# Tool changer for a vertical machining centre

**Who and why**
- A maker of machining centres needs a double-arm tool changer. It takes the used tool from the spindle and the next one from the side magazine, and exchanges them.
- Volume: 1,500 a year.

**What it must do**
- Carry CAT 40 holders to ASME B5.50, 5.4 kg at each end.
- Finish the arm's motions for one change in 3 s, drawbar time excluded.
- Last 1 million changes.
- Keep both tools gripped when power fails, and let a fitter free them by hand.
- Survive a jam: 1,400 N down at a tool seat, or 215 N m about the arm's axis.

**What it must fit**
- Spindle and ready pocket stand 260.35 mm to either side of the arm's axis. A tool is free to turn after 97 mm of drop.
- The column face is vertical, 60 mm to the right of the arm's axis. Its four clearance holes for M12 screws form a 46 x 310 mm pattern, centred 215 mm behind the axis, with two 10 mm dowel holes 210 mm apart. The face begins 180 mm behind the axis.
- Body without arm: at most 340 mm wide, 520 mm deep and 640 mm high. The bare arm may sweep a 670 mm circle.
- Mass: at most 120 kg dry.
- It carries the fixed stop for the magazine's ready pocket.

**Supply and surroundings**
- 550 W of motor power in all, at 160 V DC; the supply trips after 2 s at 6 A.
- The control has on/off outputs and four free 24 V inputs, but no free axis drive.
- Coolant and chips reach the arm. The machine's door guards it.

**Cost and maker**
- Factory cost: 2,600 euros.
- A general machine shop makes it, with castings from a nearby foundry. It grinds only flat and round faces, and its tumbler takes small pieces only.

The designer's answer:

**1. Two sets of loads: the change and the jam**

Arm with locks (about 7.8 kg), shaft with collar (6 kg) and two tools (10.8 kg) make 24.6 kg to lift. A 110 mm rise in 0.39 s peaks at 4 m/s², so the lift needs 24.6 x 13.8 = 340 N. About the axis, the tools and arm have 2 x 5.4 x 0.26² + 0.2 = 0.93 kg m². The half turn peaks at 26.5 rad/s², which takes about 25 N m. The jam loads are far larger and size the structure.

**2. One camshaft times both motions**

Separate swing and lift drives would need a second motor or cylinder, and interlocks to stop the arm turning with a taper still in the spindle. The control has no free axis drive, and a second gearbox would add cost. One motor therefore turns one camshaft once per change. Its cams swing the arm in 78°, drop it, turn it 180°, lift it and swing it back. The turn starts at 99 mm of drop, when the tool is free.

**3. Six rollers make the half turn repeat**

A Geneva wheel cannot reverse for the swing back. A globoidal cam can. It drives six 24 mm rollers on a turret, 60° apart, so 180° is three pitches and the next change meets the same pattern. In each dwell a tapered rib stands between two rollers and holds the arm. At 215 N m a roller takes 215 / 0.043 = 5 kN, and its 14 mm stud bends at 5,000 x 7 / 269 = 130 MPa.

**4. A lever keeps the lift cam small**

A cam that drove the 110 mm stroke directly would be 388 mm across and push the body to about 540 mm deep, over the limit. A 205 mm rocker with its cam roller at 66 mm needs only 37 mm of cam lift, so the cam is 242 mm across. The price is force: 1,400 N plus 241 N of weight becomes 1,641 x 205 / 62 = 5.4 kN at the cam roller in the upper dwell. A closed track and a grooved collar drive the arm both ways, so a sticking taper is pulled out.

**5. From 3,000 rpm to one turn in 2.7 s**

The 3 s limit allows a reduction of up to 150. A 20:60 toothed belt and a 45:1 worm give 135.
- **Available at the camshaft:** 1.75 x 135 x 0.6 = 142 N m rated, about 200 N m at 6 A.
- **Lift needs:** 241 N x 0.5 m/s / 2.33 rad/s = 52 N m, plus acceleration.
- **Turn needs:** at most 25 x 2 = 50 N m, as the arm never turns faster than twice the camshaft.
- **With drag of seals and bushes:** about 90 N m, an estimate to be tested.

The motor lies above the case to save depth. It has a spring-applied brake, a hand release and a hexagon in its shaft's tail for winding the changer by hand.

**6. Cam tracks that nobody grinds**

Case-hardened cams distort and need their tracks ground, which this shop cannot do. Both cams are milled from wear steel sold at 450 HB and are not quenched again. The camshaft's bearings sit in two eccentric seats that move the cam up to 0.2 mm towards the turret, until the rib bears on both rollers. This suits the cost aim but shortens cam life.

**7. A grip that needs no supply**

Each holder sits in an open hook. A ridge enters its V-groove, a key its drive slot, and a slide latches the open side. A tool pulls with 5.4 x 0.26 x 26.5 = 37 N, which the nose's slope turns into 54 N along the slide. The slide's spring gives 39 N, so a spring alone would let go. An upright plunger therefore blocks the slide's rod. At the top of the stroke the flange under the case presses the plunger down 6 mm. Its neck then faces the rod, and a holder can push the slide back. As the arm drops, the plunger rises and locks. No wire or hose reaches the arm.

**8. Arm, joint and shaft**

- The arm is 42CrMo4, 600 x 100 x 25.4 mm. Eight windows take out 1.8 kg. Between hub and hook its weakest section, beside a plunger, sees 1,400 x 211 / 3,900 = 76 MPa.
- A key would fix the arm's angle. A taper clamp lets the fitter align it to the spindle. It should hold about 450 N m, to be tested, against 215. A keeper below catches the arm if the clamp slips.
- The 30 mm shaft end bends at 1,400 x 260 / 2,640 = 138 MPa.
- The shaft runs in a bronze bush and the turret's spline, 243 mm apart, so the jam moment puts 1.5 kN on each. Fully dropped, 44 of the spline's 48 mm still engage.

**9. An oil-tight box under sheet covers**

A welded box needs many plates and bosses, all welded before machining. At 1,500 a year a pattern pays, so case and cover are grey iron with 8 mm walls. About 10 litres of oil wet the worm wheel and cams; the bearings above it are greased. A wiper and rod seal close the shaft's exit.

**Making**

- **Milled:** arm, slides, tool keys, spring caps, pocket stop. The arm needs two set-ups, so its pockets open up or down.
- **Turned:** shafts, pivot pin, turret with its housing and lid, hub, clamp, keeper, plungers, collar and its ring, spacers, flange, seats and bearing caps. Journals and sliding faces are ground.
- **Cams:** turned blanks, tracks milled.
- **Sand cast:** case, cover and ductile iron rocker, with draft and rounded boss roots; seats are machined.
- **Laser cut:** motor plate, slide covers, sensor disc and panels; two panels are also bent.
- **Other:** adjuster rods are headed with rolled threads, springs coiled, the front rail sawn.
- **Bought:** motor, matched worm set, belt, pulleys, bearings, rollers, bushes, seals, sensors and screws.

**Cables**

- Three M8 sensors read a disc on the camshaft: origin, clamp and motor stop. Their leads meet in one box.
- The motor cable ends in a socket on the case, which has its own earth lug.

**Assembly and service**

1. Fit the right eccentric seat, then lay the case on its mounting face, on blocks that leave the seat within reach.
2. Lower camshaft and turret in together, in mesh. Add turret housing, upper bearing, nut and lid.
3. Insert the output shaft with its collar and flange through the bore in the case's floor.
4. Add rocker, worm wheel, sensor disc and left bearing. Close the cover, fit the left seat and set both.
5. Screw in the worm. Add motor plate, motor and belt; 16 mm slots tension it.
6. Fit sensors, pan, pocket stop and covers.
7. Fit the arm with its locks, align it and tighten the clamp.

For service, two jacking screws free the clamp.

**Check against the brief**

- **Holders, 5.4 kg each:** seat, key and latch fit CAT 40; the drive is to be tested, 142 N m against about 90 estimated.
- **3 s:** 2.7 s at steady speed; stopping and restarting in the dwells is to be tested.
- **97 mm before turning:** met, 99 mm.
- **1 million changes:** to be tested. Unground cams are the weak spot; their contact stress and wear must be worked out first.
- **Grip without power, freeing by hand:** met. Springs lock both slides once the arm drops; at the top, the tapers still stand in spindle and pocket. A plunger pressed down 6 mm by hand frees its tool.
- **Jam loads:** in the dwells the highest stress worked out is 5,430 x 7.6 / 170 = 243 MPa, in the cam roller's 12 mm stud. Part-way through a move they load the cams' rollers with up to about 7 kN and drive back into the worm wheel with up to about 350 and 430 N m, above the motor's peak. The same stud then sees up to 7,000 x 7.6 / 170 = 313 MPa; stud and wheel teeth must be checked against their makers' limits before release. To be tested.
- **Body:** met, about 301 x 467 x 571 mm over screw heads, of 340 x 520 x 640. **Sweep:** met, 602 of 670 mm.
- **Mass:** about 100 kg estimated; to be weighed.
- **Column and pocket stop:** met, with holes at 46 x 310 mm, dowels 210 mm apart, tool seats 260.35 mm from the axis and the stop under the case; the right seat's flange, which stands proud of the mounting face, ends 4 mm ahead of the column.
- **Supply and control:** 550 W and three of four inputs, met. The estimated 90 N m draws 4.2 x 90 / 142 = 2.7 A, against the trip's 6 A; to be measured with the drive.
- **Coolant:** sealed and drained; to be tested.
- **Cost:** not costed; castings, machining and bought parts must be priced against the 2,600 euros before release. One motor, a bought worm set and unground cams serve it.
- **Maker's limits:** cams met. The three large panels need their edges brushed by hand, a step the shop must add.
- **Play:** open. The spline leaves 0.23 mm each way at the tool; the buyer must say whether spindle and pocket allow it, or the spline needs a closer fit.

design.py (build123d, millimetres) builds the pieces and their assembly, and ends with product, the parts list, where each made piece names the folder of its shop programs. Its other words: bodies: what moves as one, the first standing still; joins: how the copies of a body hold; joints: a tree, each at 0 in the pose drawn; stops: copies that meet at the end of a range; couples: gears, screws, belts and cables; followers: pushed along until they touch; springs: their two ends; cables: drawn only; order: each copy with the way it comes from, and how far; show: about six seconds of the product at work; stands: false if it is held, hung or bolted down; mounted: what a wall, door or bench holds; pushed: stays until it is moved on; part_of: the larger machine; in_place: wound, tied or threaded where it sits; yearly: how many are made in a year; spec: the ratings, loads, sizes and flows of such a product; drives: what moves each axis; tools: tool points with their payload. Part 1 of 3:

FILE: design.py
"""Double-arm tool changer for CAT 40 holders, with its cam box.

The output shaft is the z axis, and heights count from the top of the arm at home. Pieces on the camshaft, the rocker and
the case cover have their own z along the product's x. The near half of the arm lies along its own -y.
"""

import math

from build123d import *


# Threads: diameter, pitch
M4, M5, M6, M8, M10, M12, M16 = (4, 0.7), (5, 0.8), (6, 1), (8, 1.25), (10, 1.5), (12, 1.75), (16, 2)
M8F, M10F, M12F, M16F, M30F, M40F, M50F = (8, 1), (10, 1), (12, 1.5), (16, 1.5), (30, 1.5), (40, 1.5), (50, 1.5)
UNC_1_4, UNC_5_16, UNC_3_8 = (6.35, 1.27), (7.94, 1.411), (9.525, 1.588)
CLEAR = {M5: 5.5, M6: 6.6, M8: 9, UNC_1_4: 6.8, UNC_5_16: 8.5, UNC_3_8: 10}
LEAD_IN = 0.5
EDGE_BREAK = 0.3  # on cut edges that a hand meets

# Motion: one turn of the camshaft is one tool change
HOME = 12  # the arm's angle to the housing at rest
PICKUP, EXCHANGE, STROKE = 78, 180, 110
# In camshaft degrees; the arm dwells 16 where the spindle unclamps or clamps, and 10 at home
SWING_IN, DROP, TURN, RISE, SWING_OUT = (5, 63), (79, 131), (119, 241), (229, 281), (297, 355)
STEADY = {SWING_IN: 0.25, DROP: 0, TURN: 0.4, RISE: 0, SWING_OUT: 0.25}  # each move's share of constant speed
# The turret rollers' tracks are cut with TRACK_PLAY a side, for a centre distance that is MESH_SET longer than drawn.
# The cam's rib is a wedge between two rollers: the eccentric seats bring it in until it bears on both
TRACK_PLAY, MESH_SET = 0.05, 0.06
LIFT_PLAY, COLLAR_PLAY = 0.025, 0.02  # each side of the rocker's followers, which drive the arm both ways

# Arm
ARM_T, ARM_W, REACH, TIP = 25.4, 50, 260.35, 300
HOOK_CORNER, TIP_X = 277, (-25, 6)
HEEL = [(40, -224), (45, -211), (45, -153), (ARM_W, -128)]
ARM_EDGE = 1
ARM_CORNER = 0.5  # the radius of the upright corners at hooks, heels and key seats
GROOVE_GAUGE, GROOVE_PIN = 72.72, 7.14  # over two pins in the 60 degree V-groove of ASME B5.50 CAT 40
GROOVE_APEX = GROOVE_GAUGE / 2 - 1.5 * GROOVE_PIN
SEAT_R, RIDGE_R, RIDGE_Z, RIDGE_FLANK, RIDGE_PLAY = 32.4, 28.6, -6.1, 30, 0.2
RIDGE_CREST = round(2 * (RIDGE_R - GROOVE_APEX) * math.tan(math.radians(RIDGE_FLANK)) - RIDGE_PLAY, 1)
RIDGE_BASE = RIDGE_CREST + 2 * (SEAT_R - RIDGE_R) * math.tan(math.radians(RIDGE_FLANK))
RIDGE_END_R = 4.2
WINDOW_D, WINDOW_PITCH, WINDOW_X = 38.1, 50.8, -25
WINDOWS = [(WINDOW_X, -WINDOW_PITCH * k) for k in (1, 2, 3, 4)]
KEY_W, KEY_T, KEY_SEAT, KEY_X = 19, 6.35, 15.5, -40
KEY_BACK, KEY_SHOULDER, KEY_NOSE, KEY_NOSE_W = -9.5, 9, 14, 15.8  # the nose fits the CAT 40 drive slot
KEY_SINK = 13.2
KEY_MOUTH = [(-ARM_W, s * KEY_W / 2 - REACH) for s in (-1, 1)]

# Gripper lock
SLIDE_X, SLIDE_W, SLIDE_H, SLIDE_PLAY, NOSE_R = 24.5, 17, 18, 0.05, 3
SLIDE_BACK, SLIDE_THREAD = -185, 16
SLIDE_NOSE = [(-8.45, -232.4), (-4.5, -235.1), (-3, -235.1), (7, -231.5), (8.45, -230)]  # a latch, set 0.38 clear of the seated holder
WEB, ROD_ROOM_END, CHANNEL_R = (-112, -102), -78, 3.2
ROD_Z, ROD_D, ROD_SLOT, ROD_SLOT_DEPTH = -11, UNC_1_4[0], 6.7, 14.5
ROD_START, ROD_THREAD_END, ROD_COLLAR, SHIM_T = -198, -174, (10.5, 5), 0.25
JAM_NUT, WASHER_M6, WASHER_M8 = (11.1, 4), (6.4, 12, 1.6), (8.4, 16, 1.6)
SLIDE_SPRING_Y = SLIDE_BACK + JAM_NUT[1] + WASHER_M6[2]
SLIDE_SPRING = dict(wire=1.3, outer=10.5, active_coils=28, free_length=97, fitted_length=WEB[0] - SLIDE_SPRING_Y)
SLIDE_COVER_T, SLIDE_COVER_W, SLIDE_COVER_Y, SLIDE_COVER_CUT = 2, 41, (-222, -61), (5, 11)
SLIDE_COVER_HOLES = [(x, y) for y in (-207, -68) for x in (-13.5, 13.5)]
NIPPLE_Y = -203
PLUNGER_Y, PLUNGER_D, PLUNGER_L, PLUNGER_TRAVEL, PLUNGER_FOOT = -49, 22, 44.45, 6, (25.3, 2)
PLUNGER_BODY, PLUNGER_NUB = 39, 7
ARM_SINK = 1  # the clamp's taper draws the arm down, and the lift has play: the plunger's neck reaches so much lower
PLUNGER_NECK, PLUNGER_CUP = (6, 8 + ARM_SINK), (9.5, 4)  # the neck stays inside the arm, away from chips
CAP_T, CAP_R, CAP_EAR_R, CAP_PITCH, CAP_ANGLE, CAP_CUP, CAP_BORE_DEPTH, CAP_PILOT = 5, 14.5, 6.5, 18.5, 24, (19, 21.5), 17.5, 1
CAP_DRAIN = 4  # lets coolant out from under the plunger, and air in
PLUNGER_ROOM, PLUNGER_FIT = 25.5, PLUNGER_D - 0.05
LOCK_GAP = 0.1  # from the rod's end to the risen plunger: the shim is picked for it, and the rod's thread sets the nose
ROD_END = PLUNGER_Y - PLUNGER_FIT / 2 - LOCK_GAP
SLIDE_TRAVEL = round(PLUNGER_Y - PLUNGER_NECK[0] / 2 - ROD_END, 3)  # an entering holder pushes the slide back 7.5

# Hub and taper clamp
HUB_D, HUB_T, HUB_PILOT, HUB_PCD, HUB_SCREWS, HUB_THREAD = 70, 4, 42, 56, 8, 15.5
TAPER, TAPER_L, CLAMP_GAP, CLAMP_T, CLAMP_SLIT = (39, 35), 26, 1.6, 10, 3  # the gap lets the screws draw the taper in
CLAMP_Z = -ARM_T - HUB_T - CLAMP_GAP - CLAMP_T
KEEPER_D, KEEPER_T, KEEPER_PILOT, KEEPER_POCKET = 42, 9, 6, (15, 10)

# Output shaft, lift collar and flange
SHAFT_D, SHAFT_END_D, SHAFT_END, SHAFT_THREAD = 50, 30, -34, 17
SEAL_LEAD = (46, 4.5)  # a cone that opens the lips of rod seal and wiper
COLLAR_Z, COLLAR_H, COLLAR_D, COLLAR_ROOT, COLLAR_BORE = 210, 40, 79, 55, 42  # the collar passes the floor's bore
SHAFT_NECK, SHAFT_TOP = (29, 244, 262), 430
SPLINES, SPLINE_BORE, SPLINE_D, SPLINE_W, SPLINE_PLAY, SPLINE_ROOT = 8, 32, 36, 6, 0.03, 14.6  # ISO 14, 8 x 32 x 36
FLANGE_D, FLANGE_Z, FLANGE_PCD, FLANGE_PILOT, FLANGE_TOP, FLANGE_POCKET = 120, 21.5, 92, 80, 77, (11, 7)
# Bushes of ISO 4379 are drawn as bought, E6 in the bore. Pressed into H7 seats they close by 0.04, and their f7 shafts
# then run with 0.05 to 0.06
BUSH_PRESS, BUSH_BORE, BUSH_FIT = 0.05, 0.055, 0.04
GUIDE_D = SHAFT_D - BUSH_FIT
GUIDE_BUSH, ROD_SEAL, WIPER = (SHAFT_D, 56, 40), (GUIDE_D, 62, 8), (GUIDE_D, 62, 5)
FLANGE_O_RING, O_RING_GROOVE = (75, 3), (75.2, 4, 57)  # squeezed 20 %

# Case and cover hold 10 litres of gear oil, up to the sight glass, so that worm wheel, cams and collar dip into it;
# the bearings above it are packed with grease, and no screw hole enters the oil room
CASE_X, CASE_Y, CASE_Z, WALL = (-156, 60), (-60, 264), (47, 434), 8
CASE_R, CASE_STOCK, CASE_FILLET, ROOT_FILLET, DRAFT, CASE_DRAFT = 22, 2, 5, 3, 1.5, 1.05
CAST_EDGE = 1  # the chamfer round the milled end faces of case and cover
BOSS_R, BOSS_H, RIB_L, TAP_DEPTH = 11, 25, 28, 14
SMALL_BOSS, SMALL_TAP_DEPTH, DRAIN_BOSS = (8, 16), 9, (13, 12)
FLOOR_BOSS, ROOF_BOSS, BEARING_BOSS, MOUNT_BOSS, MOUNT_DEPTH, CAP_TAP_DEPTH = (55, 26), (61, 22), (42, 19), (14, 30), 18, 12
COVER_T, COVER_WALL, COVER_RIM, COVER_R = 18, 8, 21, 20
COVER_FACE = CASE_X[0] - COVER_T
COVER_SCREWS = [(-49, 74), (100, 58), (249, 62), (253, 145), (253, 228), (249, 419), (100, 423), (-45, 419), (-49, 325), (-49, 190)]
COVER_DOWELS, DOWEL, DOWEL_PLAY = [(-49, 125), (190, 423)], (8, 24), 0.03  # m6 in H7, and captive in the cover's blind holes
DOWEL_SLOT = 2  # the cover's seat for the second dowel is so much longer, in line with the first: it only sets the angle
MOUNT_HOLES = [(y, z) for y in (192, 238) for z in (85, 395)]
MOUNT_DOWELS, MOUNT_DOWEL, MOUNT_DOWEL_DEPTH = [(215, 140), (215, 350)], (10, 24), 12  # they locate the case on the machine's column
EYE, EYE_BOSS, EYE_SHANK, EYE_COLLAR, EYE_RING = (-33, 85), (13, 30), 17, (25, 8), (45, 25)  # DIN 580, near the centre of mass
SIGHT_GLASS, DRAIN, BREATHER, PLUG_THREAD = (60, 240), (-40, 210), (-70, 210), 8  # in the cover, the floor and the roof

# Camshaft
CAM_Y, CAM_Z, CAMSHAFT_D, CAMSHAFT_COLLAR = 130, 290, 36, 46
BEARING, TURRET_BEARING, CUP_SUNK = (25, 52, 16.25), (50, 72, 15), 3  # 30205 and 32910
BEARING_SHIM = (42, BEARING[1] - 0.1, 0.5)  # picked to set the bearings' play and to centre the cams
CAP_CORD, CAP_RECESS = 1.5, (2, 1.15)  # the O-ring under a cap, and the width and depth of its recess: squeezed 23 %
JOURNAL, TURRET_JOURNALS = BEARING[0] + 0.02, (TURRET_BEARING[0] + 0.03, TURRET_BEARING[0] + 0.01)  # m6; n6, and k5 where the nut sets the cone
CAM_SEATS = (COVER_FACE + CUP_SUNK + BEARING[2], CASE_X[1] - CUP_SUNK - BEARING[2])
# Both cups of the camshaft lie in eccentric seats, whose slots let the cam move 0.2 to and from the turret
ECCENTRIC_D, ECCENTRIC_L, THROW, ECCENTRIC_FLANGE, ECCENTRIC_PCD, ECCENTRIC_SWING = 64, 19, 0.8, (92, 6), 78, 15
ECCENTRIC_AXIS, ECCENTRIC_BOSS, SPANNER_HOLE = (CAM_Y, CAM_Z - THROW), (47, 19), 5
GLOBOID_R, GLOBOID_W, GLOBOID_THROAT, GLOBOID_HOLES = 100, 64, 38.5, (25, 94, 6)
TRACK_MOUTH, TRACK_FOOT, TRACK_R, TRACK_RUN_OUT = 34, 50, 5.2, 72
SPACER_D, SPACER_L = 52, 20
LIFT_CAM_R, LIFT_CAM_T, LIFT_TRACK_DEPTH = 121, 24, 15
LIFT_CAM_X = -GLOBOID_W / 2 - SPACER_L - LIFT_CAM_T
WORM_M, WORM_D, WHEEL_Z, WHEEL_BACKLASH = 3, 39, 45, 0.2  # a matched set from a gear maker: ground worm, throated wheel
WHEEL_D, WORM_LEAD = WORM_M * WHEEL_Z, math.pi * WORM_M
WORM_CENTRES = (WHEEL_D + WORM_D) / 2
WHEEL_W, WHEEL_RIM, WHEEL_HUB, WORM_X = 25, 144, (68, -24, 20), -116
WORM_Z = CAM_Z + WORM_CENTRES
WORM_L, WORM_BODY, INPUT_D, INPUT_END = 56, 31, 20, -104
WORM_SEATS = (CASE_Y[0] + CUP_SUNK + BEARING[2], CASE_Y[1] - CUP_SUNK - BEARING[2])
FLAG_R, FLAG_T, FLAG_PCD, FLAG_THREAD, FLAG_WINDOW, SENSOR_GAP = 84, 3, 56, 10, 10, 1
SENSOR_SPOT = 4  # the width over which a sensor sees the disc: each window is so much longer than its signal
FLAG_X = WORM_X + WHEEL_HUB[1] - FLAG_T
AT_PICKUP, AT_INSERT = (SWING_IN[1] + DROP[0]) / 2, (RISE[1] + SWING_OUT[0]) / 2
BRAKING_RUN = 11  # camshaft degrees from the stop signal to rest, the relay's delay included
SENSORS = [  # radius, angle, the marks, and the camshaft degrees before and after each mark for which its signal lasts
    (55, 90, [0, AT_PICKUP, AT_INSERT], BRAKING_RUN, 6),  # motor stop
    (65, 125, [AT_PICKUP, AT_INSERT], 6, 6),  # clamp and unclamp, only inside the dwells
    (75, 160, [0], 4, 4),  # origin
]
BEARING_CAP_D, BEARING_CAP_T, BEARING_CAP_PCD, BEARING_CAP_RING, SEAL_CAP_T, LIP_SEAL = 80, 6, 67, 44, 8, (INPUT_D, 35, 7)
CAM_KEY, COLLAR_KEY, PULLEY_KEY = (10, 8, 160, 5), (12, 8, 22, 5), (6, 6, 20, 3.5)  # DIN 6885: width, height, length, seat
CAM_KEY_X, COLLAR_KEY_Z, KEYWAY_ROOM = -54, COLLAR_Z - 4, 0.3

# Turret
TURRET_D, TURRET_AF, TURRET_H, TURRET_NECK, TURRET_TOP, TURRET_BORE, SPLINE_L = 75, 72, 28, 58, 409, 38, 48
TURRET_SEATS, FIRST_ROLLER, ROLLERS = (327, 394), -39, 6
ROLLER, ROLLER_NECK, ROLLER_STUD, STUD_GROOVE, STUD_HOLE = (24, 13), (18, 0.5), (14, 15), (12, 5.2), 13.97  # reamed small for the press fit
HOUSING_D, HOUSING_NOSE, HOUSING_FLANGE, HOUSING_PCD, HOUSING_WAIST, LID_T, LID_PILOT = 92, (84, 385), (118, 12), 105, 65, 5, 3
HOUSING_MOUTH = 82  # takes a locknut socket
ROLLER_ROOM, HOUSING_ROOM, ROOM_H = 108, 98, 36  # cored reliefs keep the case's raw skin clear of rollers and housing

# Rocker
PIVOT, ROCKER_L, FOLLOWER_L, FOLLOWER_ANGLE = (190, 205), 205, 66, -19
ROCKER_T, ROCKER_RADII, ROCKER_POST, ROCKER_HUB = 16, (25, 21, 15), 52.5, (21, 29)
FOLLOWER, FOLLOWER_NECK, FOLLOWER_STUD, FOLLOWER_SHANK = (30, 14), (23, 0.6), 25, 12  # KRV30
END_FOLLOWER, END_NECK, END_STUD, END_SHANK = (22, 12), (17.5, 0.6), 23, 11  # KR22, in the collar
ROCKER_GAP, SPOT_FACE = 1, (24, 1.5)
ROCKER_X = LIFT_CAM_X - ROCKER_GAP - ROCKER_T
PIVOT_BUSH, PIVOT_HEAD, PIVOT_SHANK, PIVOT_FLOAT, PIVOT_BOSS_R, PIVOT_THREAD = (25, 30, 40), (35, 4), 20, 0.2, 18, 25
PIVOT_PAD, PIN_TAIL, PIN_FLATS = (40, 15), (12, 8), 10  # a spanner holds the pin by its tail while the nut is tightened
PIN_O_RING, PIN_GROOVE = (16, 2), (16.7, 2.7)  # squeezed 18 %
PIN_CONE = (16, 7.5)  # leads the pin into the cover
PIVOT_X = ROCKER_X - ROCKER_HUB[1] - PIVOT_FLOAT

# Motor and belt
BELT_PITCH, BELT_W, BELT_T, BELT_Y, BELT_SPAN, MOTOR_TEETH, WORM_TEETH = 5, 15, 1.7, -84, 133.7, 20, 60  # HTD 475-5M-15
PULLEY_W, PULLEY_RIM, PULLEY_HUB_L, PULLEY_HUBS = 17, 1.2, 9, {MOTOR_TEETH: 24, WORM_TEETH: 50}
MOTOR_Z = WORM_Z + BELT_SPAN
MOTOR_D, MOTOR_L, MOTOR_BRAKE, MOTOR_PILOT, MOTOR_PCD, MOTOR_SHAFT = 105, 185, (88, 40), (70, 2.5), 85, (14, 30)  # IEC 71 B14
MOTOR_BOX, MOTOR_BOX_Y, GLAND_H = (30, 56, 60), 0, 25
BRAKE_LEVER, WINDING_HEX = (8, 90), 8  # with the brake let off, a hex key in the rotor's tail winds the changer through its cycle
PLATE_T, PLATE_R, PLATE_HALF, PLATE_LEG, PLATE_FOOT, PLATE_KNEE = 8, 8, 54, (-72, -22), 294, (-100, 430)
PLATE_HOLES, PLATE_SLOT, PLATE_BOSS_H = [(-50, z) for z in (318, 355, 392)], 16, 22  # the slots tension the belt
MOTOR_Y, PLATE_Y = CASE_Y[0], CASE_Y[0] - PLATE_T
POWER_SOCKET, SOCKET_PITCH, SOCKET_BODY, SOCKET_ENTRY = (10, 200), 36, (26, 30, 34), 21
SENSOR_BOX, BOX_PITCH, EARTH, LUG_T, LUG_L = (10, 262), 96, (10, 120), 1, 20

# Housing; the carousel closes its left side, and the machine's door interlock guards the arm
SKIN_T, SKIN_R, SKIN_X, SKIN_FRONT, SKIN_BACK = 1.5, 1.5, (-216, 74.5), -86, 175
STRIP, STRIP_R, STRIP_SCREWS, SLOPE = (46, 79), 4, [(49.5, 65), (-191, 65)], 35
SKIN_NOSE, SKIN_TOP, SKIN_LIP, SIDE_PROUD = -190, 580, 24, 2
NOSE_Z = STRIP[1] + (SKIN_FRONT - SKIN_NOSE) * math.tan(math.radians(SLOPE))
LIP_INSET, ROOF_LIP, NOSE_LIP = 15, (-170, 145), (175, 560)
ROOF_SCREWS, NOSE_SCREWS = [-150, 125], [200, 535]
STANDOFFS, STANDOFF_AF = [(-34, 252), (-34, 385), (145, 170), (145, 385)], 10
PAN_Z = CASE_Z[0] - SKIN_T
RAIL, RAIL_X, RAIL_SCREWS, PAN_SCREWS = (16, 30), (-214, 74), [-142, -52, 66], [(-90, 150), (25, 150)]
RAIL_Y = SKIN_FRONT + SKIN_T + RAIL[0] / 2
STOP_X, STOP_W, STOP_Z, STOP_NOTCH, STOP_NOTCH_R = (-220, -107), 104, 13, 50, 8.5
STOP_BRIDGE, STOP_POCKET = (-205, -145), (14, 12)
STOP_SCREWS = [(x, y) for x in (-137, -118) for y in (-38.5, 38.5)]

FLOOR = -(CLAMP_Z - KEEPER_T)  # lifts the lowest point onto z = 0

BASE = (Align.CENTER, Align.CENTER, Align.MIN)
HANG = (Align.CENTER, Align.CENTER, Align.MAX)
UP, DOWN, LEFT, RIGHT, FRONT, BACK = (0, 0, 1), (0, 0, -1), (-1, 0, 0), (1, 0, 0), (0, -1, 0), (0, 1, 0)


def polar(r, angle, centre=(0, 0)):
    return centre[0] + r * math.cos(math.radians(angle)), centre[1] + r * math.sin(math.radians(angle))


def ring_of(count, pcd, first=0, centre=(0, 0)):
    return [polar(pcd / 2, first + 360 * k / count, centre) for k in range(count)]


def both(points):
    """Points of the arm's near half, and their twins on the far half."""
    return [*points, *((-x, -y) for x, y in points)]


def at_x(x, points):
    return [(x, y, z) for y, z in points]


def at_y(y, points):
    return [(x, y, z) for x, z in points]


def at_z(z, points):
    return [(x, y, z) for x, y in points]


def facing(way, points):
    """Places whose z points out of a face."""
    return [Location(Plane(p, z_dir=way)) for p in points]


CAP_HOLES = [polar(CAP_PITCH, CAP_ANGLE + a) for a in (0, 180)]
ARM_COVER_HOLES = both([(SLIDE_X + x, y) for x, y in SLIDE_COVER_HOLES])
ARM_CAP_HOLES = both([(SLIDE_X + x, PLUNGER_Y + y) for x, y in CAP_HOLES])
HUB_HOLES = ring_of(HUB_SCREWS, HUB_PCD, 180 / HUB_SCREWS)
JACK_HOLES = ring_of(2, HUB_PCD, 90)  # two M6 screws, run in against the hub, break the taper loose
FLANGE_HOLES = ring_of(6, FLANGE_PCD, 0)
HOUSING_HOLES = ring_of(6, HOUSING_PCD, 0)
CAM_CAP_HOLES = ring_of(4, ECCENTRIC_PCD, 45, ECCENTRIC_AXIS)
WORM_CAP_HOLES = ring_of(4, BEARING_CAP_PCD, 45, (WORM_X, WORM_Z))
MOTOR_HOLES = ring_of(4, MOTOR_PCD, 45, (WORM_X, MOTOR_Z))
FLAG_HOLES = ring_of(3, FLAG_PCD, 60)
FLAG_WINDOWS = [(r, angle - a + (before - after) / 2, before + after) for r, angle, marks, before, after in SENSORS for a in marks]
SENSOR_HOLES = [polar(r, angle, (CAM_Y, CAM_Z)) for r, angle, *_ in SENSORS]
SOCKET_HOLES = [(POWER_SOCKET[0] + s * SOCKET_PITCH / 2, POWER_SOCKET[1]) for s in (-1, 1)]
BOX_HOLES = [(SENSOR_BOX[0], SENSOR_BOX[1] + s * BOX_PITCH / 2) for s in (-1, 1)]
ROLLER_ANGLES = [90 + FIRST_ROLLER + 360 * k / ROLLERS for k in range(ROLLERS)]
ROLLER_SCREWS = [polar((TURRET_AF - ROLLER_STUD[1]) / 2, angle) for angle in ROLLER_ANGLES]


# The laws of motion


def modified_sine(t):
    pi = math.pi
    if 1 / 8 < t < 7 / 8:
        return (2 + pi * t - 9 / 4 * math.sin(pi / 3 + 4 * pi * t / 3)) / (4 + pi)
    return (4 * (t > 0.5) + pi * t - math.sin(4 * pi * t) / 4) / (4 + pi)


def done(a, move):
    """The share of a move that is done at camshaft angle a: a modified sine, with constant speed in its middle."""
    t, steady, top_speed = min(max((a - move[0]) / (move[1] - move[0]), 0), 1), STEADY[move], 4 * math.pi / (4 + math.pi)
    run = min(max(t - (1 - steady) / 2, 0), steady)
    return ((1 - steady) * modified_sine((t - run) / (1 - steady)) + top_speed * run) / (1 - steady + top_speed * steady)


def swing(a):
    """How far the arm has turned at camshaft angle a."""
    turns, a = divmod(a, 360)
    return EXCHANGE * (turns + done(a, TURN)) + PICKUP * (done(a, SWING_IN) - done(a, SWING_OUT))


def rocker_angle(a):
    drop = STROKE * (done(a % 360, DROP) - done(a % 360, RISE))
    return 180 - math.degrees(math.asin((COLLAR_Z - drop - PIVOT[1]) / ROCKER_L))


def lift_track(a, side):
    """The outer (1) or inner (-1) wall of the lift cam's track, where the follower stands at camshaft angle a."""

    def centre(a):
        return Vector(polar(FOLLOWER_L, rocker_angle(a) + FOLLOWER_ANGLE, (PIVOT[0] - CAM_Y, PIVOT[1] - CAM_Z))).rotate(Axis.Z, -a)

    outward = Vector(UP).cross(centre(a + 0.01) - centre(a - 0.01)).normalized()
    return centre(a) + outward * (side * (FOLLOWER[0] / 2 + LIFT_PLAY))


def roller_frame(a, first, radius):
    """On the globoidal cam: a point of a turret roller's axis, the axis, and the way to the flank that it touches."""
    angle, rate = math.radians(first + swing(a)), (swing(a + 0.01) - swing(a - 0.01)) / 0.02
    axis = Vector(math.cos(angle), 0, -math.sin(angle))
    point = Vector(-CAM_Y - MESH_SET, 0, 0) + axis * radius
    sweep = Vector(0, rate, 0).cross(axis * radius) - Vector(UP).cross(point)
    return [v.rotate(Axis.Z, -a) for v in (point, axis, axis.cross(sweep).normalized())]


def roller_passes(step=2):
    """Each pass of a roller through the globoidal cam: the roller's angle at home, and the camshaft angles."""
    passes = []
    for first in (FIRST_ROLLER + k * 360 / ROLLERS for k in (-1, 0, 1)):
        run = []
        for a in range(-360, 361, step):
            if abs(first + swing(a)) < TRACK_RUN_OUT:
                run.append(a)
            elif run:
                passes.append((first, run))
                run = []
    return passes


# Features that many pieces share


def stepped(start, *steps, inside=False, edge=LEAD_IN):
    """The outline (r, z) of a turned surface from steps (diameter, end), with its outside corners chamfered.

    A step's third item is a cone (small diameter, length) that leads onto it.
    """
    points, way = [], -1 if inside else 1
    for k, (d, end, *cone) in enumerate(steps):
        rises = [way * (d - steps[j][0]) / 2 if 0 <= j < len(steps) else 9 for j in (k - 1, k + 1)]
        low, high = (min(edge, rise / 2) if rise > 0.3 else 0 for rise in rises)
        mouth, run = cone[0] if cone else (d - 2 * way * low, low)
        points += [(mouth / 2, start), (d / 2, start + run), (d / 2, end - high), (d / 2 - way * high, end)]
        start = end
    return list(dict.fromkeys(points))


def half_section(outside, inside=None):
    inside = inside or [(0, outside[0][1]), (0, outside[-1][1])]
    with BuildSketch(Plane.XZ) as section:
        Polygon(*dict.fromkeys([*outside, *inside[::-1]]), align=None)
    return section.sketch


def drill(way, points, d, depth):
    with Locations(*facing(way, points)):
        Cylinder(d / 2, depth, align=HANG, mode=Mode.SUBTRACT)


def lead_in(way, points, d, size=LEAD_IN, below=0):
    with Locations(*[place * Pos(0, 0, -below) for place in facing(way, points)]):
        Cone(d / 2 - size, d / 2 + size, 2 * size, align=HANG, mode=Mode.SUBTRACT)


def capped_bore(way, point, d, depth):
    """A bore for a cup or its eccentric seat, with a recess for the O-ring under the cap."""
    drill(way, [point], d, depth)
    drill(way, [point], d + 2 * CAP_RECESS[0], CAP_RECESS[1])
    lead_in(way, [point], d, below=CAP_RECESS[1])


def tap_drill(thread):
    return round(thread[0] - thread[1] + 0.01, 1)


def tap(way, points, thread, depth):
    """Blind tapped holes, drilled 2.5 pitches deeper than the thread."""
    drill(way, points, thread[0], depth)
    drill(way, points, tap_drill(thread), depth + 2.5 * thread[1])


def keyway(bore, key, z0, z1):
    with Locations((0, 0, z0)):
        Box(keyway_to(bore, key), key[0] + 0.04, z1 - z0, align=(Align.MIN, Align.CENTER, Align.MIN), mode=Mode.SUBTRACT)


def keyway_to(bore, key):
    return bore / 2 + key[1] - key[3] + KEYWAY_ROOM


def keyseat(d, key, z):
    with BuildSketch(Plane.YZ.offset(d / 2 - key[3])) as slot:
        with Locations((0, z)):
            SlotOverall(key[2], key[0], rotation=90)
    extrude(slot.sketch, amount=key[1], mode=Mode.SUBTRACT)


def hull(*circles):
    """The outline that a belt would take round circles (centre, radius), listed anticlockwise."""
    touches = []
    for (a, ra), (b, rb) in zip(circles, circles[1:] + circles[:1]):
        angle = math.degrees(math.atan2(b[1] - a[1], b[0] - a[0]) - math.acos((ra - rb) / math.dist(a, b)))
        touches.append((polar(ra, angle, a), polar(rb, angle, b)))
    with BuildSketch() as outline:
        with BuildLine():
            for (p, q), (following, _) in zip(touches, touches[1:] + touches[:1]):
                Line(p, q)
                TangentArc(q, following, tangent=Vector(q) - Vector(p))
        make_face()
    return outline.sketch


# The arm and what it carries


def arm_outline():
    with BuildSketch() as outline:
        with BuildLine():
            for s in (1, -1):
                hook = [(-ARM_W, -HOOK_CORNER), (TIP_X[0], -TIP), (TIP_X[1], -TIP), (TIP_X[1], -REACH - SEAT_R), (0, -REACH - SEAT_R)]
                Polyline(*[(s * x, s * y) for x, y in hook])
                ThreePointArc(*[(s * x, s * y) for x, y in (polar(SEAT_R, a, (0, -REACH)) for a in (270, 180, 90))])
                Polyline(*[(s * x, s * y) for x, y in [(0, SEAT_R - REACH), *HEEL, (ARM_W, HOOK_CORNER)]])
        make_face()
    return outline.sketch


def seat_ridge():
    """The rib that enters the holder's V-groove, about the tool's axis."""
    with BuildPart() as ridge:
        with BuildSketch(Plane.YZ) as section:
            half = [(SEAT_R + 0.5, RIDGE_BASE / 2), (SEAT_R, RIDGE_BASE / 2), (RIDGE_R, RIDGE_CREST / 2)]
            Polygon(*[(r, RIDGE_Z + h) for r, h in half], *[(r, RIDGE_Z - h) for r, h in half[::-1]], align=None)
        revolve(section.sketch, axis=Axis.Z, revolution_arc=180)
        drill(UP, [(0, s * (SEAT_R - RIDGE_END_R - 0.02), 0) for s in (-1, 1)], 2 * RIDGE_END_R, ARM_T)
    return ridge.part


def make_arm():
    with BuildPart() as arm:
        extrude(arm_outline(), amount=ARM_T, dir=DOWN)
        chamfer(arm.edges().group_by(Axis.Z)[-1] + arm.edges().group_by(Axis.Z)[0], ARM_EDGE)
        with Locations(*[Rot(0, 0, a) * Pos(0, -REACH) for a in (0, 180)]):
            add(seat_ridge())
        drill(UP, at_z(0, both(WINDOWS)), WINDOW_D, ARM_T)
        for way, z in ((UP, 0), (DOWN, -ARM_T)):
            lead_in(way, at_z(z, both(WINDOWS)), WINDOW_D, ARM_EDGE)
        drill(UP, [(0, 0, 0)], HUB_PILOT, ARM_T)
        lead_in(DOWN, [(0, 0, -ARM_T)], HUB_PILOT)
        for end in (Plane.XY, Plane.XY.rotated((0, 0, 180))):
            with BuildSketch(end):
                with Locations((-ARM_W, -REACH)):
                    Rectangle(ARM_W, KEY_W)
            extrude(amount=-KEY_SEAT, mode=Mode.SUBTRACT)
            with BuildSketch(end):
                for y0, y1 in ((-REACH, WEB[0]), (WEB[1], ROD_ROOM_END)):
                    with Locations((SLIDE_X, (y0 + y1) / 2)):
                        RectangleRounded(SLIDE_W, y1 - y0, CHANNEL_R)
            extrude(amount=-SLIDE_H, mode=Mode.SUBTRACT)
            with BuildSketch(end):
                with Locations((SLIDE_X, (WEB[0] + PLUNGER_Y) / 2)):
                    Rectangle(ROD_SLOT, PLUNGER_Y - WEB[0])
            extrude(amount=-ROD_SLOT_DEPTH, mode=Mode.SUBTRACT)
        corners = both([(TIP_X[1], -TIP), (TIP_X[1], -REACH - SEAT_R), HEEL[0], *KEY_MOUTH])
        fillet([e for e in arm.edges().filter_by(Axis.Z) if any(math.dist((e.center().X, e.center().Y), p) < 0.01 for p in corners)], ARM_CORNER)
        rims = arm.edges().filter_by(Axis.X).group_by(Axis.Z)[-1]
        chamfer([e for e in rims if abs(abs(e.center().Y) - REACH) < KEY_W], EDGE_BREAK)
        plungers = both([(SLIDE_X, PLUNGER_Y)])
        drill(UP, at_z(0, plungers), PLUNGER_D, ARM_T)
        drill(DOWN, at_z(-ARM_T, plungers), PLUNGER_ROOM, ARM_T + PLUNGER_Z + PLUNGER_FOOT[1] + PLUNGER_TRAVEL)
        drill(UP, at_z(0, both([(KEY_X, -REACH)])), UNC_1_4[0], ARM_T)
        drill(UP, at_z(0, both([(SLIDE_X, NIPPLE_Y)])), M6[0], ARM_T)
        tap(UP, at_z(0, ARM_COVER_HOLES), UNC_1_4, TAP_DEPTH)
        tap(DOWN, at_z(-ARM_T, ARM_CAP_HOLES), UNC_1_4, TAP_DEPTH)
        tap(DOWN, at_z(-ARM_T, HUB_HOLES), UNC_5_16, HUB_THREAD)
    return arm.part


def make_tool_key():
    half = [(KEY_BACK, KEY_W / 2 - 0.03), (KEY_SHOULDER - 2, KEY_W / 2 - 0.03), (KEY_SHOULDER, KEY_NOSE_W / 2), (KEY_NOSE - 1.5, KEY_NOSE_W / 2), (KEY_NOSE, KEY_NOSE_W / 2 - 1.5)]
    with BuildPart() as key:
        with BuildSketch():
            Polygon(*[(x, -y) for x, y in half], *half[::-1], align=None)
        extrude(amount=KEY_T)
        with Locations((0, 0, KEY_T)):
            CounterSinkHole(CLEAR[UNC_1_4] / 2, KEY_SINK / 2, counter_sink_angle=82)
    return key.part


def slide_outline():
    with BuildSketch() as outline:
        Polygon(*SLIDE_NOSE, (SLIDE_NOSE[-1][0], SLIDE_BACK), (SLIDE_NOSE[0][0], SLIDE_BACK), align=None)
        fillet(outline.vertices().sort_by(Axis.X)[2:-2], NOSE_R)
    return outline.sketch


def make_slide():
    with BuildPart() as slide:
        extrude(Pos(0, 0, -SLIDE_H) * slide_outline(), amount=SLIDE_H - 2 * SLIDE_PLAY, dir=UP)
        chamfer(slide.edges().group_by(Axis.Z)[-1] + slide.edges().group_by(Axis.Z)[0], ARM_EDGE)
        tap(BACK, [(0, SLIDE_BACK, ROD_Z)], UNC_1_4, SLIDE_THREAD)
    return slide.part


ROD_COLLAR_Y = WEB[1] + SHIM_T
ROD = stepped(ROD_START, (ROD_D, ROD_COLLAR_Y), (ROD_COLLAR[0], ROD_COLLAR_Y + ROD_COLLAR[1]), (ROD_D, ROD_END))


def make_adjuster_rod():
    with BuildPart() as rod:
        revolve(half_section(ROD), axis=Axis.Z)
    return rod.part


def make_slide_cover():
    (y0, y1), (cut_x, cut_y), half = SLIDE_COVER_Y, SLIDE_COVER_CUT, SLIDE_COVER_W / 2
    with BuildPart() as cover:
        with BuildSketch():
            Polygon((cut_x - half, y0), (half - cut_x, y0), (half, y0 + cut_y), (half, y1), (-half, y1), (-half, y0 + cut_y), align=None)
            with Locations(*SLIDE_COVER_HOLES):
                Circle(CLEAR[UNC_1_4] / 2, mode=Mode.SUBTRACT)
        extrude(amount=SLIDE_COVER_T)
    return cover.part


PLUNGER_Z = FLANGE_Z - PLUNGER_L
NECK_Z = ROD_Z - PLUNGER_Z - (PLUNGER_NECK[1] + ARM_SINK) / 2
PLUNGER = [
    *stepped(0, PLUNGER_FOOT, (PLUNGER_FIT, NECK_Z), (PLUNGER_NECK[0], NECK_Z + PLUNGER_NECK[1]), (PLUNGER_FIT, PLUNGER_BODY)),
    *[(PLUNGER_NUB / 2, PLUNGER_BODY), (PLUNGER_NUB / 2, PLUNGER_L - 1.5), (PLUNGER_NUB / 2 - 1.5, PLUNGER_L)],
]
PLUNGER_SPRING_Z = -ARM_T - CAP_BORE_DEPTH
PLUNGER_SPRING = dict(wire=1, outer=9, active_coils=12, free_length=40, fitted_length=round(PLUNGER_Z + PLUNGER_CUP[1] - PLUNGER_SPRING_Z, 2))


def make_plunger():
    with BuildPart() as plunger:
        revolve(half_section(PLUNGER), axis=Axis.Z)
        drill(DOWN, [(0, 0, 0)], *PLUNGER_CUP)
    return plunger.part


def make_spring_cap():
    with BuildPart() as cap:
        extrude(hull((CAP_HOLES[0], CAP_EAR_R), ((0, 0), CAP_R), (CAP_HOLES[1], CAP_EAR_R), ((0, 0), CAP_R)), amount=CAP_T, dir=DOWN)
        Cylinder(CAP_CUP[0] / 2, CAP_CUP[1], align=HANG)
        chamfer(cap.edges().group_by(Axis.Z)[0], LEAD_IN)
        Cylinder(PLUNGER_ROOM / 2 - 0.1, CAP_PILOT, align=BASE)
        drill(UP, [(0, 0, CAP_PILOT)], PLUNGER_CUP[0], CAP_PILOT + CAP_BORE_DEPTH)
        drill(DOWN, [(0, 0, -CAP_CUP[1])], CAP_DRAIN, CAP_CUP[1] - CAP_BORE_DEPTH)
        drill(UP, at_z(0, CAP_HOLES), CLEAR[UNC_1_4], CAP_T)
    return cap.part


def coil(spring):
    return sleeve(spring["outer"] - 2 * spring["wire"], spring["outer"], spring["fitted_length"])


def make_slide_spring():
    return coil(SLIDE_SPRING)


def make_plunger_spring():
    return coil(PLUNGER_SPRING)


HUB_OUT = stepped(0, (HUB_D, HUB_T), (HUB_PILOT - 0.04, HUB_T + ARM_T - 1))
HUB_IN = [(TAPER[0] / 2, 0), (TAPER[1] / 2, TAPER_L), (TAPER[1] / 2, HUB_OUT[-1][1])]


def make_hub():
    with BuildPart() as hub:
        revolve(half_section(HUB_OUT, HUB_IN), axis=Axis.Z)
        drill(UP, at_z(HUB_T, HUB_HOLES), CLEAR[UNC_5_16], HUB_T)
    return hub.part


CLAMP_L = CLAMP_T + CLAMP_GAP + TAPER_L
CLAMP_OUT = [*stepped(0, (HUB_D, CLAMP_T)), (TAPER[0] / 2, CLAMP_T), (TAPER[0] / 2, CLAMP_T + CLAMP_GAP), (TAPER[1] / 2, CLAMP_L)]
CLAMP_IN = stepped(0, (SHAFT_END_D, CLAMP_L), inside=True)


def make_taper_clamp():
    with BuildPart() as clamp:
        revolve(half_section(CLAMP_OUT, CLAMP_IN), axis=Axis.Z)
        drill(UP, at_z(CLAMP_T, HUB_HOLES), CLEAR[UNC_5_16], CLAMP_T)
        drill(UP, at_z(CLAMP_T, JACK_HOLES), M6[0], CLAMP_T)
        Box(HUB_D, CLAMP_SLIT, CLAMP_L, align=(Align.MIN, Align.CENTER, Align.MIN), mode=Mode.SUBTRACT)
    return clamp.part


KEEPER_OUT = stepped(0, (KEEPER_D, KEEPER_T), (SHAFT_END_D - 0.3, KEEPER_T + KEEPER_PILOT))


def make_keeper():
    with BuildPart() as keeper:
        revolve(half_section(KEEPER_OUT), axis=Axis.Z)
        drill(DOWN, [(0, 0, 0)], CLEAR[UNC_3_8], KEEPER_T + KEEPER_PILOT)
        drill(DOWN, [(0, 0, 0)], *KEEPER_POCKET)
    return keeper.part


# The output

COLLAR_SEAT = (COLLAR_Z - COLLAR_H / 2, COLLAR_Z + COLLAR_H / 2)
SHAFT_RELIEF = (M40F[0] - 2.5, COLLAR_SEAT[1] - 1, COLLAR_SEAT[1] + 2)
ARM_SEAT_D, COLLAR_SEAT_D = SHAFT_END_D - 0.05, COLLAR_BORE - 0.04
SPLINE_TIP, SPLINE_FLANK = SPLINE_D - SPLINE_PLAY, (SPLINE_W - SPLINE_PLAY) / 2
OUTPUT_SHAFT = stepped(
    SHAFT_END, (ARM_SEAT_D, 0), (GUIDE_D, COLLAR_SEAT[0], SEAL_LEAD), (COLLAR_SEAT_D, SHAFT_RELIEF[1]), SHAFT_RELIEF[::2], (M40F[0], SHAFT_NECK[1]),
    SHAFT_NECK[::2], (SPLINE_TIP, SHAFT_TOP),
)


def make_output_shaft():
    with BuildPart() as shaft:
        revolve(half_section(OUTPUT_SHAFT), axis=Axis.Z)
        with BuildSketch(Plane.XY.offset(SHAFT_NECK[2])):
            Circle(SPLINE_D)
            RegularPolygon(SPLINE_ROOT, SPLINES, major_radius=False, rotation=180 / SPLINES, mode=Mode.SUBTRACT)
            with PolarLocations(SPLINE_D / 2, SPLINES):
                Rectangle(SPLINE_D / 2, 2 * SPLINE_FLANK, mode=Mode.SUBTRACT)
        extrude(amount=SHAFT_TOP - SHAFT_NECK[2], mode=Mode.SUBTRACT)
        keyseat(COLLAR_BORE, COLLAR_KEY, COLLAR_KEY_Z)
        tap(DOWN, [(0, 0, SHAFT_END)], UNC_3_8, SHAFT_THREAD)
    return shaft.part


COLLAR_GROOVE = END_FOLLOWER[0] / 2 + COLLAR_PLAY
COLLAR_OUT = stepped(-COLLAR_H / 2, (COLLAR_D, -COLLAR_GROOVE), (COLLAR_ROOT, COLLAR_GROOVE))
COLLAR_IN = stepped(-COLLAR_H / 2, (COLLAR_BORE, COLLAR_GROOVE), inside=True)
RING_OUT = stepped(COLLAR_GROOVE, (COLLAR_D, COLLAR_H / 2))
RING_IN = stepped(COLLAR_GROOVE, (COLLAR_BORE + 0.2, COLLAR_H / 2), inside=True)


def make_lift_collar():
    with BuildPart() as collar:
        revolve(half_section(COLLAR_OUT, COLLAR_IN), axis=Axis.Z)
        keyway(COLLAR_BORE, COLLAR_KEY, -COLLAR_H / 2, COLLAR_GROOVE)
    return collar.part


def make_collar_ring():
    with BuildPart() as ring:
        revolve(half_section(RING_OUT, RING_IN), axis=Axis.Z)
    return ring.part


SEAL_Z, BUSH_Z = FLANGE_Z + WIPER[2] + ROD_SEAL[2] + 0.5, FLANGE_TOP - GUIDE_BUSH[2]
O_RING_Z = (O_RING_GROOVE[2] - O_RING_GROOVE[1] / 2, O_RING_GROOVE[2] + O_RING_GROOVE[1] / 2)
FLANGE_OUT = stepped(FLANGE_Z, (FLANGE_D, CASE_Z[0]), (FLANGE_PILOT - 0.04, O_RING_Z[0]), (O_RING_GROOVE[0], O_RING_Z[1]), (FLANGE_PILOT - 0.04, FLANGE_TOP))
FLANGE_IN = stepped(FLANGE_Z, (ROD_SEAL[1], SEAL_Z), (SHAFT_D + 2, BUSH_Z), (GUIDE_BUSH[1], FLANGE_TOP), inside=True)


def make_output_flange():
    with BuildPart() as flange:
        revolve(half_section(FLANGE_OUT, FLANGE_IN), axis=Axis.Z)
        drill(DOWN, at_z(FLANGE_Z, FLANGE_HOLES), CLEAR[M6], CASE_Z[0] - FLANGE_Z)
        drill(DOWN, at_z(FLANGE_Z, FLANGE_HOLES), *FLANGE_POCKET)
    return flange.part


TURRET_Z = CAM_Z - TURRET_H / 2
TURRET_RELIEF = (M50F[0] - 2.5, TURRET_SEATS[1] - 2, TURRET_SEATS[1] + 1)
TURRET_STEP = TURRET_SEATS[0] + TURRET_BEARING[2] + 1
TURRET_OUT = stepped(
    TURRET_Z, (TURRET_D, TURRET_Z + TURRET_H), (TURRET_NECK, TURRET_SEATS[0]), (TURRET_JOURNALS[0], TURRET_STEP), (TURRET_JOURNALS[1], TURRET_RELIEF[1]),
    TURRET_RELIEF[::2], (M50F[0], TURRET_TOP),
)
TURRET_IN = stepped(TURRET_Z, (SPLINE_BORE, TURRET_Z + SPLINE_L), (TURRET_BORE, TURRET_TOP), inside=True, edge=1)


def spline_hole():
    with BuildSketch() as hole:
        with PolarLocations(SPLINE_D / 2, SPLINES, HOME):
            Rectangle(SPLINE_D / 2, SPLINE_W)
        Circle(SPLINE_D / 2, mode=Mode.INTERSECT)
        Circle(SPLINE_BORE / 2)
    return hole.sketch


def make_turret():
    with BuildPart() as turret:
        revolve(half_section(TURRET_OUT, TURRET_IN), axis=Axis.Z)
        with BuildSketch(Plane.XY.offset(TURRET_Z)):
            Circle(TURRET_D)
            RegularPolygon(TURRET_AF / 2, ROLLERS, major_radius=False, rotation=ROLLER_ANGLES[0] + 180 / ROLLERS, mode=Mode.SUBTRACT)
            add(spline_hole())
        extrude(amount=SPLINE_L, mode=Mode.SUBTRACT)
        for angle in ROLLER_ANGLES:
            way, mouth = (*polar(1, angle), 0), [(*polar(TURRET_AF / 2, angle), CAM_Z)]
            drill(way, mouth, STUD_HOLE, ROLLER_STUD[1] + 0.5)
            lead_in(way, mouth, STUD_HOLE)
        drill(DOWN, at_z(TURRET_Z, ROLLER_SCREWS), M5[0], TURRET_H / 2)
    return turret.part


HOUSING_TOP = CASE_Z[1] + HOUSING_FLANGE[1]
HOUSING_OUT = stepped(TURRET_SEATS[0], HOUSING_NOSE, (HOUSING_D - 0.07, CASE_Z[1]), (HOUSING_FLANGE[0], HOUSING_TOP))
HOUSING_IN = stepped(
    TURRET_SEATS[0], (TURRET_BEARING[1], TURRET_SEATS[0] + TURRET_BEARING[2]), (HOUSING_WAIST, TURRET_SEATS[1] - TURRET_BEARING[2]),
    (TURRET_BEARING[1], TURRET_SEATS[1]), (HOUSING_MOUTH, HOUSING_TOP), inside=True,
)


def make_turret_housing():
    with BuildPart() as housing:
        revolve(half_section(HOUSING_OUT, HOUSING_IN), axis=Axis.Z)
        drill(UP, at_z(HOUSING_TOP, HOUSING_HOLES), CLEAR[M6], HOUSING_FLANGE[1])
    return housing.part


LID_OUT = stepped(-LID_PILOT, (HOUSING_MOUTH - 0.3, 0), (HOUSING_FLANGE[0], LID_T))


def make_turret_lid():
    with BuildPart() as lid:
        revolve(half_section(LID_OUT), axis=Axis.Z)
        drill(UP, at_z(LID_T, HOUSING_HOLES), CLEAR[M6], LID_T)
    return lid.part


# The camshaft and its drive

CAMSHAFT_RELIEF = (M30F[0] - 2.5, FLAG_X - 1.5, FLAG_X + 1)
CAMSHAFT = stepped(
    CAM_SEATS[0] - BEARING[2], (JOURNAL, CAM_SEATS[0]), (M30F[0], CAMSHAFT_RELIEF[1]), CAMSHAFT_RELIEF[::2], (CAMSHAFT_D - 0.04, GLOBOID_W / 2),
    (CAMSHAFT_COLLAR, CAM_SEATS[1] - 2), (WORM_BODY, CAM_SEATS[1]), (JOURNAL, CAM_SEATS[1] + BEARING[2]),
)


def make_camshaft():
    with BuildPart() as shaft:
        revolve(half_section(CAMSHAFT), axis=Axis.Z)
        keyseat(CAMSHAFT_D, CAM_KEY, CAM_KEY_X)
    return shaft.part


def track_section(a, first, flat=False):
    """Across a roller's track: the two curves along which the roller touches it, and a floor with round corners."""
    half, frames = ROLLER[0] / 2 + TRACK_PLAY, [roller_frame(a, first, r) for r in (TRACK_MOUTH, (TRACK_MOUTH + TRACK_FOOT) / 2, TRACK_FOOT)]
    foot, axis, side = frames[-1]
    one, other = ([point + (side if flat else across) * (s * half) for point, _, across in frames] for s in (1, -1))
    near, far = ([foot + side * (s * (half - TRACK_R + u)) + axis * v for u, v in (polar(TRACK_R, t) for t in (0, 45, 90))] for s in (1, -1))
    return Wire([
        Edge.make_spline(one), Edge.make_three_point_arc(*near), Edge.make_line(near[2], far[2]),
        Edge.make_three_point_arc(*far[::-1]), Edge.make_spline(other[::-1]), Edge.make_line(other[0], one[0]),
    ])


def globoid_blank():
    with BuildPart() as blank:
        with BuildSketch(Plane.XZ):
            with Locations(((GLOBOID_R + CAMSHAFT_D / 2) / 2, 0)):
                Rectangle(GLOBOID_R - CAMSHAFT_D / 2, GLOBOID_W)
            with Locations((CAM_Y, 0)):
                Circle(GLOBOID_THROAT, mode=Mode.SUBTRACT)
        revolve(axis=Axis.Z)
    return blank.part

def make_globoidal_cam():
    with BuildPart() as cam:
        add(globoid_blank())
        for first, run in roller_passes():
            add(Solid.make_loft([track_section(a, first, a in (run[0], run[-1])) for a in run]), mode=Mode.SUBTRACT)
        drill(UP, at_z(GLOBOID_W / 2, ring_of(GLOBOID_HOLES[2], GLOBOID_HOLES[1], 30)), GLOBOID_HOLES[0], GLOBOID_W)
        keyway(CAMSHAFT_D, CAM_KEY, -GLOBOID_W / 2, GLOBOID_W / 2)
    return cam.part


def lift_wall(side):
    with BuildSketch() as wall:
        with BuildLine():
            for a0, a1 in (DROP, RISE):
                Spline(*[lift_track(a, side) for a in range(a0, a1 + 1)])
            for a0, a1 in ((DROP[1], RISE[0]), (RISE[1], DROP[0] + 360)):
                ThreePointArc(*[lift_track(a, side) for a in (a0, (a0 + a1) / 2, a1)])
        make_face()
    return wall.sketch


LIFT_CAM_OUT = stepped(0, (2 * LIFT_CAM_R, LIFT_CAM_T), edge=1)
LIFT_CAM_IN = stepped(0, (CAMSHAFT_D, LIFT_CAM_T), inside=True)


def make_lift_cam():
    with BuildPart() as cam:
        revolve(half_section(LIFT_CAM_OUT, LIFT_CAM_IN), axis=Axis.Z)
        extrude(lift_wall(1) - lift_wall(-1), amount=LIFT_TRACK_DEPTH, dir=UP, mode=Mode.SUBTRACT)
        keyway(CAMSHAFT_D, CAM_KEY, 0, LIFT_CAM_T)
    return cam.part


SPACER_OUT, SPACER_IN = stepped(0, (SPACER_D, SPACER_L)), stepped(0, (CAMSHAFT_D + 0.2, SPACER_L), inside=True)


def make_cam_spacer():
    with BuildPart() as spacer:
        revolve(half_section(SPACER_OUT, SPACER_IN), axis=Axis.Z)
        keyway(CAMSHAFT_D, CAM_KEY, 0, SPACER_L)
    return spacer.part


WORM_ROOT, WORM_TIP = WORM_D / 2 - 1.25 * WORM_M, WORM_D / 2 + WORM_M
WHEEL_OUT = stepped(WHEEL_HUB[1], (WHEEL_HUB[0], -WHEEL_W / 2), (WHEEL_RIM, WHEEL_W / 2), (WHEEL_HUB[0], WHEEL_HUB[2]), edge=0)
WHEEL_IN = stepped(WHEEL_HUB[1], (CAMSHAFT_D, WHEEL_HUB[2]), inside=True)


def worm_gap(r):
    return WORM_LEAD / 2 + 2 * (r - WORM_D / 2) * math.tan(math.radians(20))


def wheel_gap(z):
    """A gap between the wheel's teeth, z off its middle: what the worm's thread sweeps there as it rolls past like a rack."""

    def thread_face(u, side):
        return side * (WORM_LEAD - worm_gap(math.hypot(u, z)) + WHEEL_BACKLASH) / 2 + WORM_LEAD * math.atan2(z, u) / math.tau

    def touch(u, side):
        along = (WORM_D / 2 - u) * 0.02 / (thread_face(u + 0.01, side) - thread_face(u - 0.01, side))
        return Vector(WORM_CENTRES - u, along, z).rotate(Axis.Z, math.degrees((thread_face(u, side) - along) / (WHEEL_D / 2)))

    tip, last, root = math.sqrt(WORM_TIP**2 - z**2), WORM_CENTRES - WHEEL_RIM / 2, WORM_CENTRES - math.sqrt((WORM_TIP + WORM_M / 4) ** 2 - z**2)
    one, other = ([touch(u, side) for u in (tip, (tip + last) / 2, last)] for side in (1, -1))
    floor = [Vector(*polar(root, math.degrees(math.atan2(p.Y, p.X))), z) for p in (other[0], one[0])]
    corners = [other[0], *floor, one[0]]
    return Wire([Edge.make_three_point_arc(*one), Edge.make_line(one[2], other[2]), Edge.make_three_point_arc(*other[::-1]), *map(Edge.make_line, corners, corners[1:])])


def make_worm_wheel():
    gap = Solid.make_loft([wheel_gap(k * (WHEEL_W + 1) / 6) for k in range(-3, 4)])
    with BuildPart() as wheel:
        revolve(half_section(WHEEL_OUT, WHEEL_IN), axis=Axis.Z)
        Torus(WORM_CENTRES, WORM_D / 2 - WORM_M, mode=Mode.SUBTRACT)
        with PolarLocations(0, WHEEL_Z, 180 / WHEEL_Z):
            add(gap, mode=Mode.SUBTRACT)
        keyway(CAMSHAFT_D, CAM_KEY, *WHEEL_HUB[1:])
        tap(DOWN, at_z(WHEEL_HUB[1], FLAG_HOLES), M5, FLAG_THREAD)
    return wheel.part


WORM_ENDS = (CAM_Y - WORM_L / 2, CAM_Y + WORM_L / 2)
WORM_GROOVE = CAM_Y + math.radians(90 % (360 / WHEEL_Z)) * WHEEL_D / 2  # where the wheel's top tooth lies at home
WORM_SHAFT = stepped(
    INPUT_END, (INPUT_D, WORM_SEATS[0] - BEARING[2]), (JOURNAL, WORM_SEATS[0]), (WORM_BODY, WORM_ENDS[0]), (2 * WORM_TIP, WORM_ENDS[1]),
    (WORM_BODY, WORM_SEATS[1]), (JOURNAL, WORM_SEATS[1] + BEARING[2]),
)
PULLEY_KEY_Y = BELT_Y - 4


def worm_turn():
    """One turn of the worm's groove."""
    with BuildPart() as turn:
        with BuildLine():
            Helix(WORM_LEAD, WORM_LEAD, WORM_D / 2)
        with BuildSketch(Plane.XZ):
            Polygon(*[(r, s * worm_gap(r) / 2) for r, s in ((WORM_ROOT, -1), (WORM_TIP + 0.5, -1), (WORM_TIP + 0.5, 1), (WORM_ROOT, 1))], align=None)
        sweep(is_frenet=True)
    return turn.part


def make_worm_shaft():
    with BuildPart() as shaft:
        revolve(half_section(WORM_SHAFT), axis=Axis.Z)
        turn = worm_turn()
        for k in range(-4, 4):
            add(Pos(0, 0, WORM_GROOVE + k * WORM_LEAD) * turn, mode=Mode.SUBTRACT)
        keyseat(INPUT_D, PULLEY_KEY, PULLEY_KEY_Y)
    return shaft.part


def make_flag_disc():
    with BuildPart() as disc:
        with BuildSketch():
            Circle(FLAG_R)
            Circle(CAMSHAFT_D / 2 + 0.2, mode=Mode.SUBTRACT)
            with Locations(*FLAG_HOLES):
                Circle(CLEAR[M5] / 2, mode=Mode.SUBTRACT)
            for r, angle, span in FLAG_WINDOWS:
                with Locations(polar(r, angle)):
                    SlotOverall(r * math.radians(span) + SENSOR_SPOT, FLAG_WINDOW, rotation=angle + 90, mode=Mode.SUBTRACT)
        extrude(amount=FLAG_T)
    return disc.part


CAP_SCREW_HOLES = ring_of(4, BEARING_CAP_PCD, 45)
CAP_SPIGOT = CUP_SUNK - BEARING_SHIM[2]
BEARING_CAP_OUT = stepped(-CAP_SPIGOT, (BEARING[1] - 0.1, 0), (BEARING_CAP_D, BEARING_CAP_T))
BEARING_CAP_IN = [*stepped(-CAP_SPIGOT, (BEARING_CAP_RING, 0), inside=True, edge=0), (0, 0), (0, BEARING_CAP_T)]
SEAL_CAP_OUT = stepped(-CAP_SPIGOT, (BEARING[1] - 0.1, 0), (BEARING_CAP_D, SEAL_CAP_T))
SEAL_CAP_IN = stepped(-CAP_SPIGOT, (BEARING_CAP_RING, -1), (BEARING[0] + 3, SEAL_CAP_T - LIP_SEAL[2]), (LIP_SEAL[1], SEAL_CAP_T), inside=True)


def make_bearing_cap():
    with BuildPart() as cap:
        revolve(half_section(BEARING_CAP_OUT, BEARING_CAP_IN), axis=Axis.Z)
        drill(UP, at_z(BEARING_CAP_T, CAP_SCREW_HOLES), CLEAR[M6], BEARING_CAP_T)
    return cap.part


def make_seal_cap():
    with BuildPart() as cap:
        revolve(half_section(SEAL_CAP_OUT, SEAL_CAP_IN), axis=Axis.Z)
        drill(UP, at_z(SEAL_CAP_T, CAP_SCREW_HOLES), CLEAR[M6], SEAL_CAP_T)
    return cap.part


ECCENTRIC_OUT = stepped(-ECCENTRIC_L, (ECCENTRIC_D - 0.03, 0), ECCENTRIC_FLANGE)
ECCENTRIC_SCREW_HOLES, SPANNER_HOLES = ring_of(4, ECCENTRIC_PCD, 45), ring_of(2, ECCENTRIC_PCD, 90)


def eccentric_slots():
    with BuildSketch() as slots:
        for angle in range(45, 360, 90):
            SlotArc(Edge.make_circle(ECCENTRIC_PCD / 2, start_angle=angle - ECCENTRIC_SWING, end_angle=angle + ECCENTRIC_SWING), CLEAR[M6])
    return slots.sketch


def make_eccentric_seat():
    mouth = [(0, THROW, -ECCENTRIC_L)]
    with BuildPart() as seat:
        revolve(half_section(ECCENTRIC_OUT), axis=Axis.Z)
        drill(DOWN, mouth, BEARING[1], ECCENTRIC_L - CAP_SPIGOT)
        drill(DOWN, mouth, BEARING_CAP_RING, ECCENTRIC_L)
        lead_in(DOWN, mouth, BEARING[1], 2 * LEAD_IN)
        extrude(eccentric_slots(), amount=ECCENTRIC_FLANGE[1], dir=UP, mode=Mode.SUBTRACT)
        drill(DOWN, at_z(0, SPANNER_HOLES), SPANNER_HOLE, ECCENTRIC_FLANGE[1])
    return seat.part


# The rocker

ROCKER_FOLLOWER, ROCKER_END = polar(FOLLOWER_L, FOLLOWER_ANGLE), (ROCKER_L, 0)


def rocker_casting(stock=0):
    with BuildPart() as casting:
        extrude(hull(((0, 0), ROCKER_RADII[0]), (ROCKER_FOLLOWER, ROCKER_RADII[1]), (ROCKER_END, ROCKER_RADII[2] + 2)), amount=ROCKER_T + stock, dir=UP, taper=DRAFT)
        with BuildSketch():
            with Locations(ROCKER_END):
                Circle(ROCKER_RADII[2])
        extrude(amount=ROCKER_POST + stock, taper=DRAFT)
        with BuildSketch():
            Circle(ROCKER_HUB[0])
        extrude(amount=ROCKER_HUB[1] + stock, dir=DOWN, taper=DRAFT)
        fillet([e for e in casting.edges().filter_by_position(Axis.Z, 0, 0) if e.is_closed], ROOT_FILLET)
    return casting.part
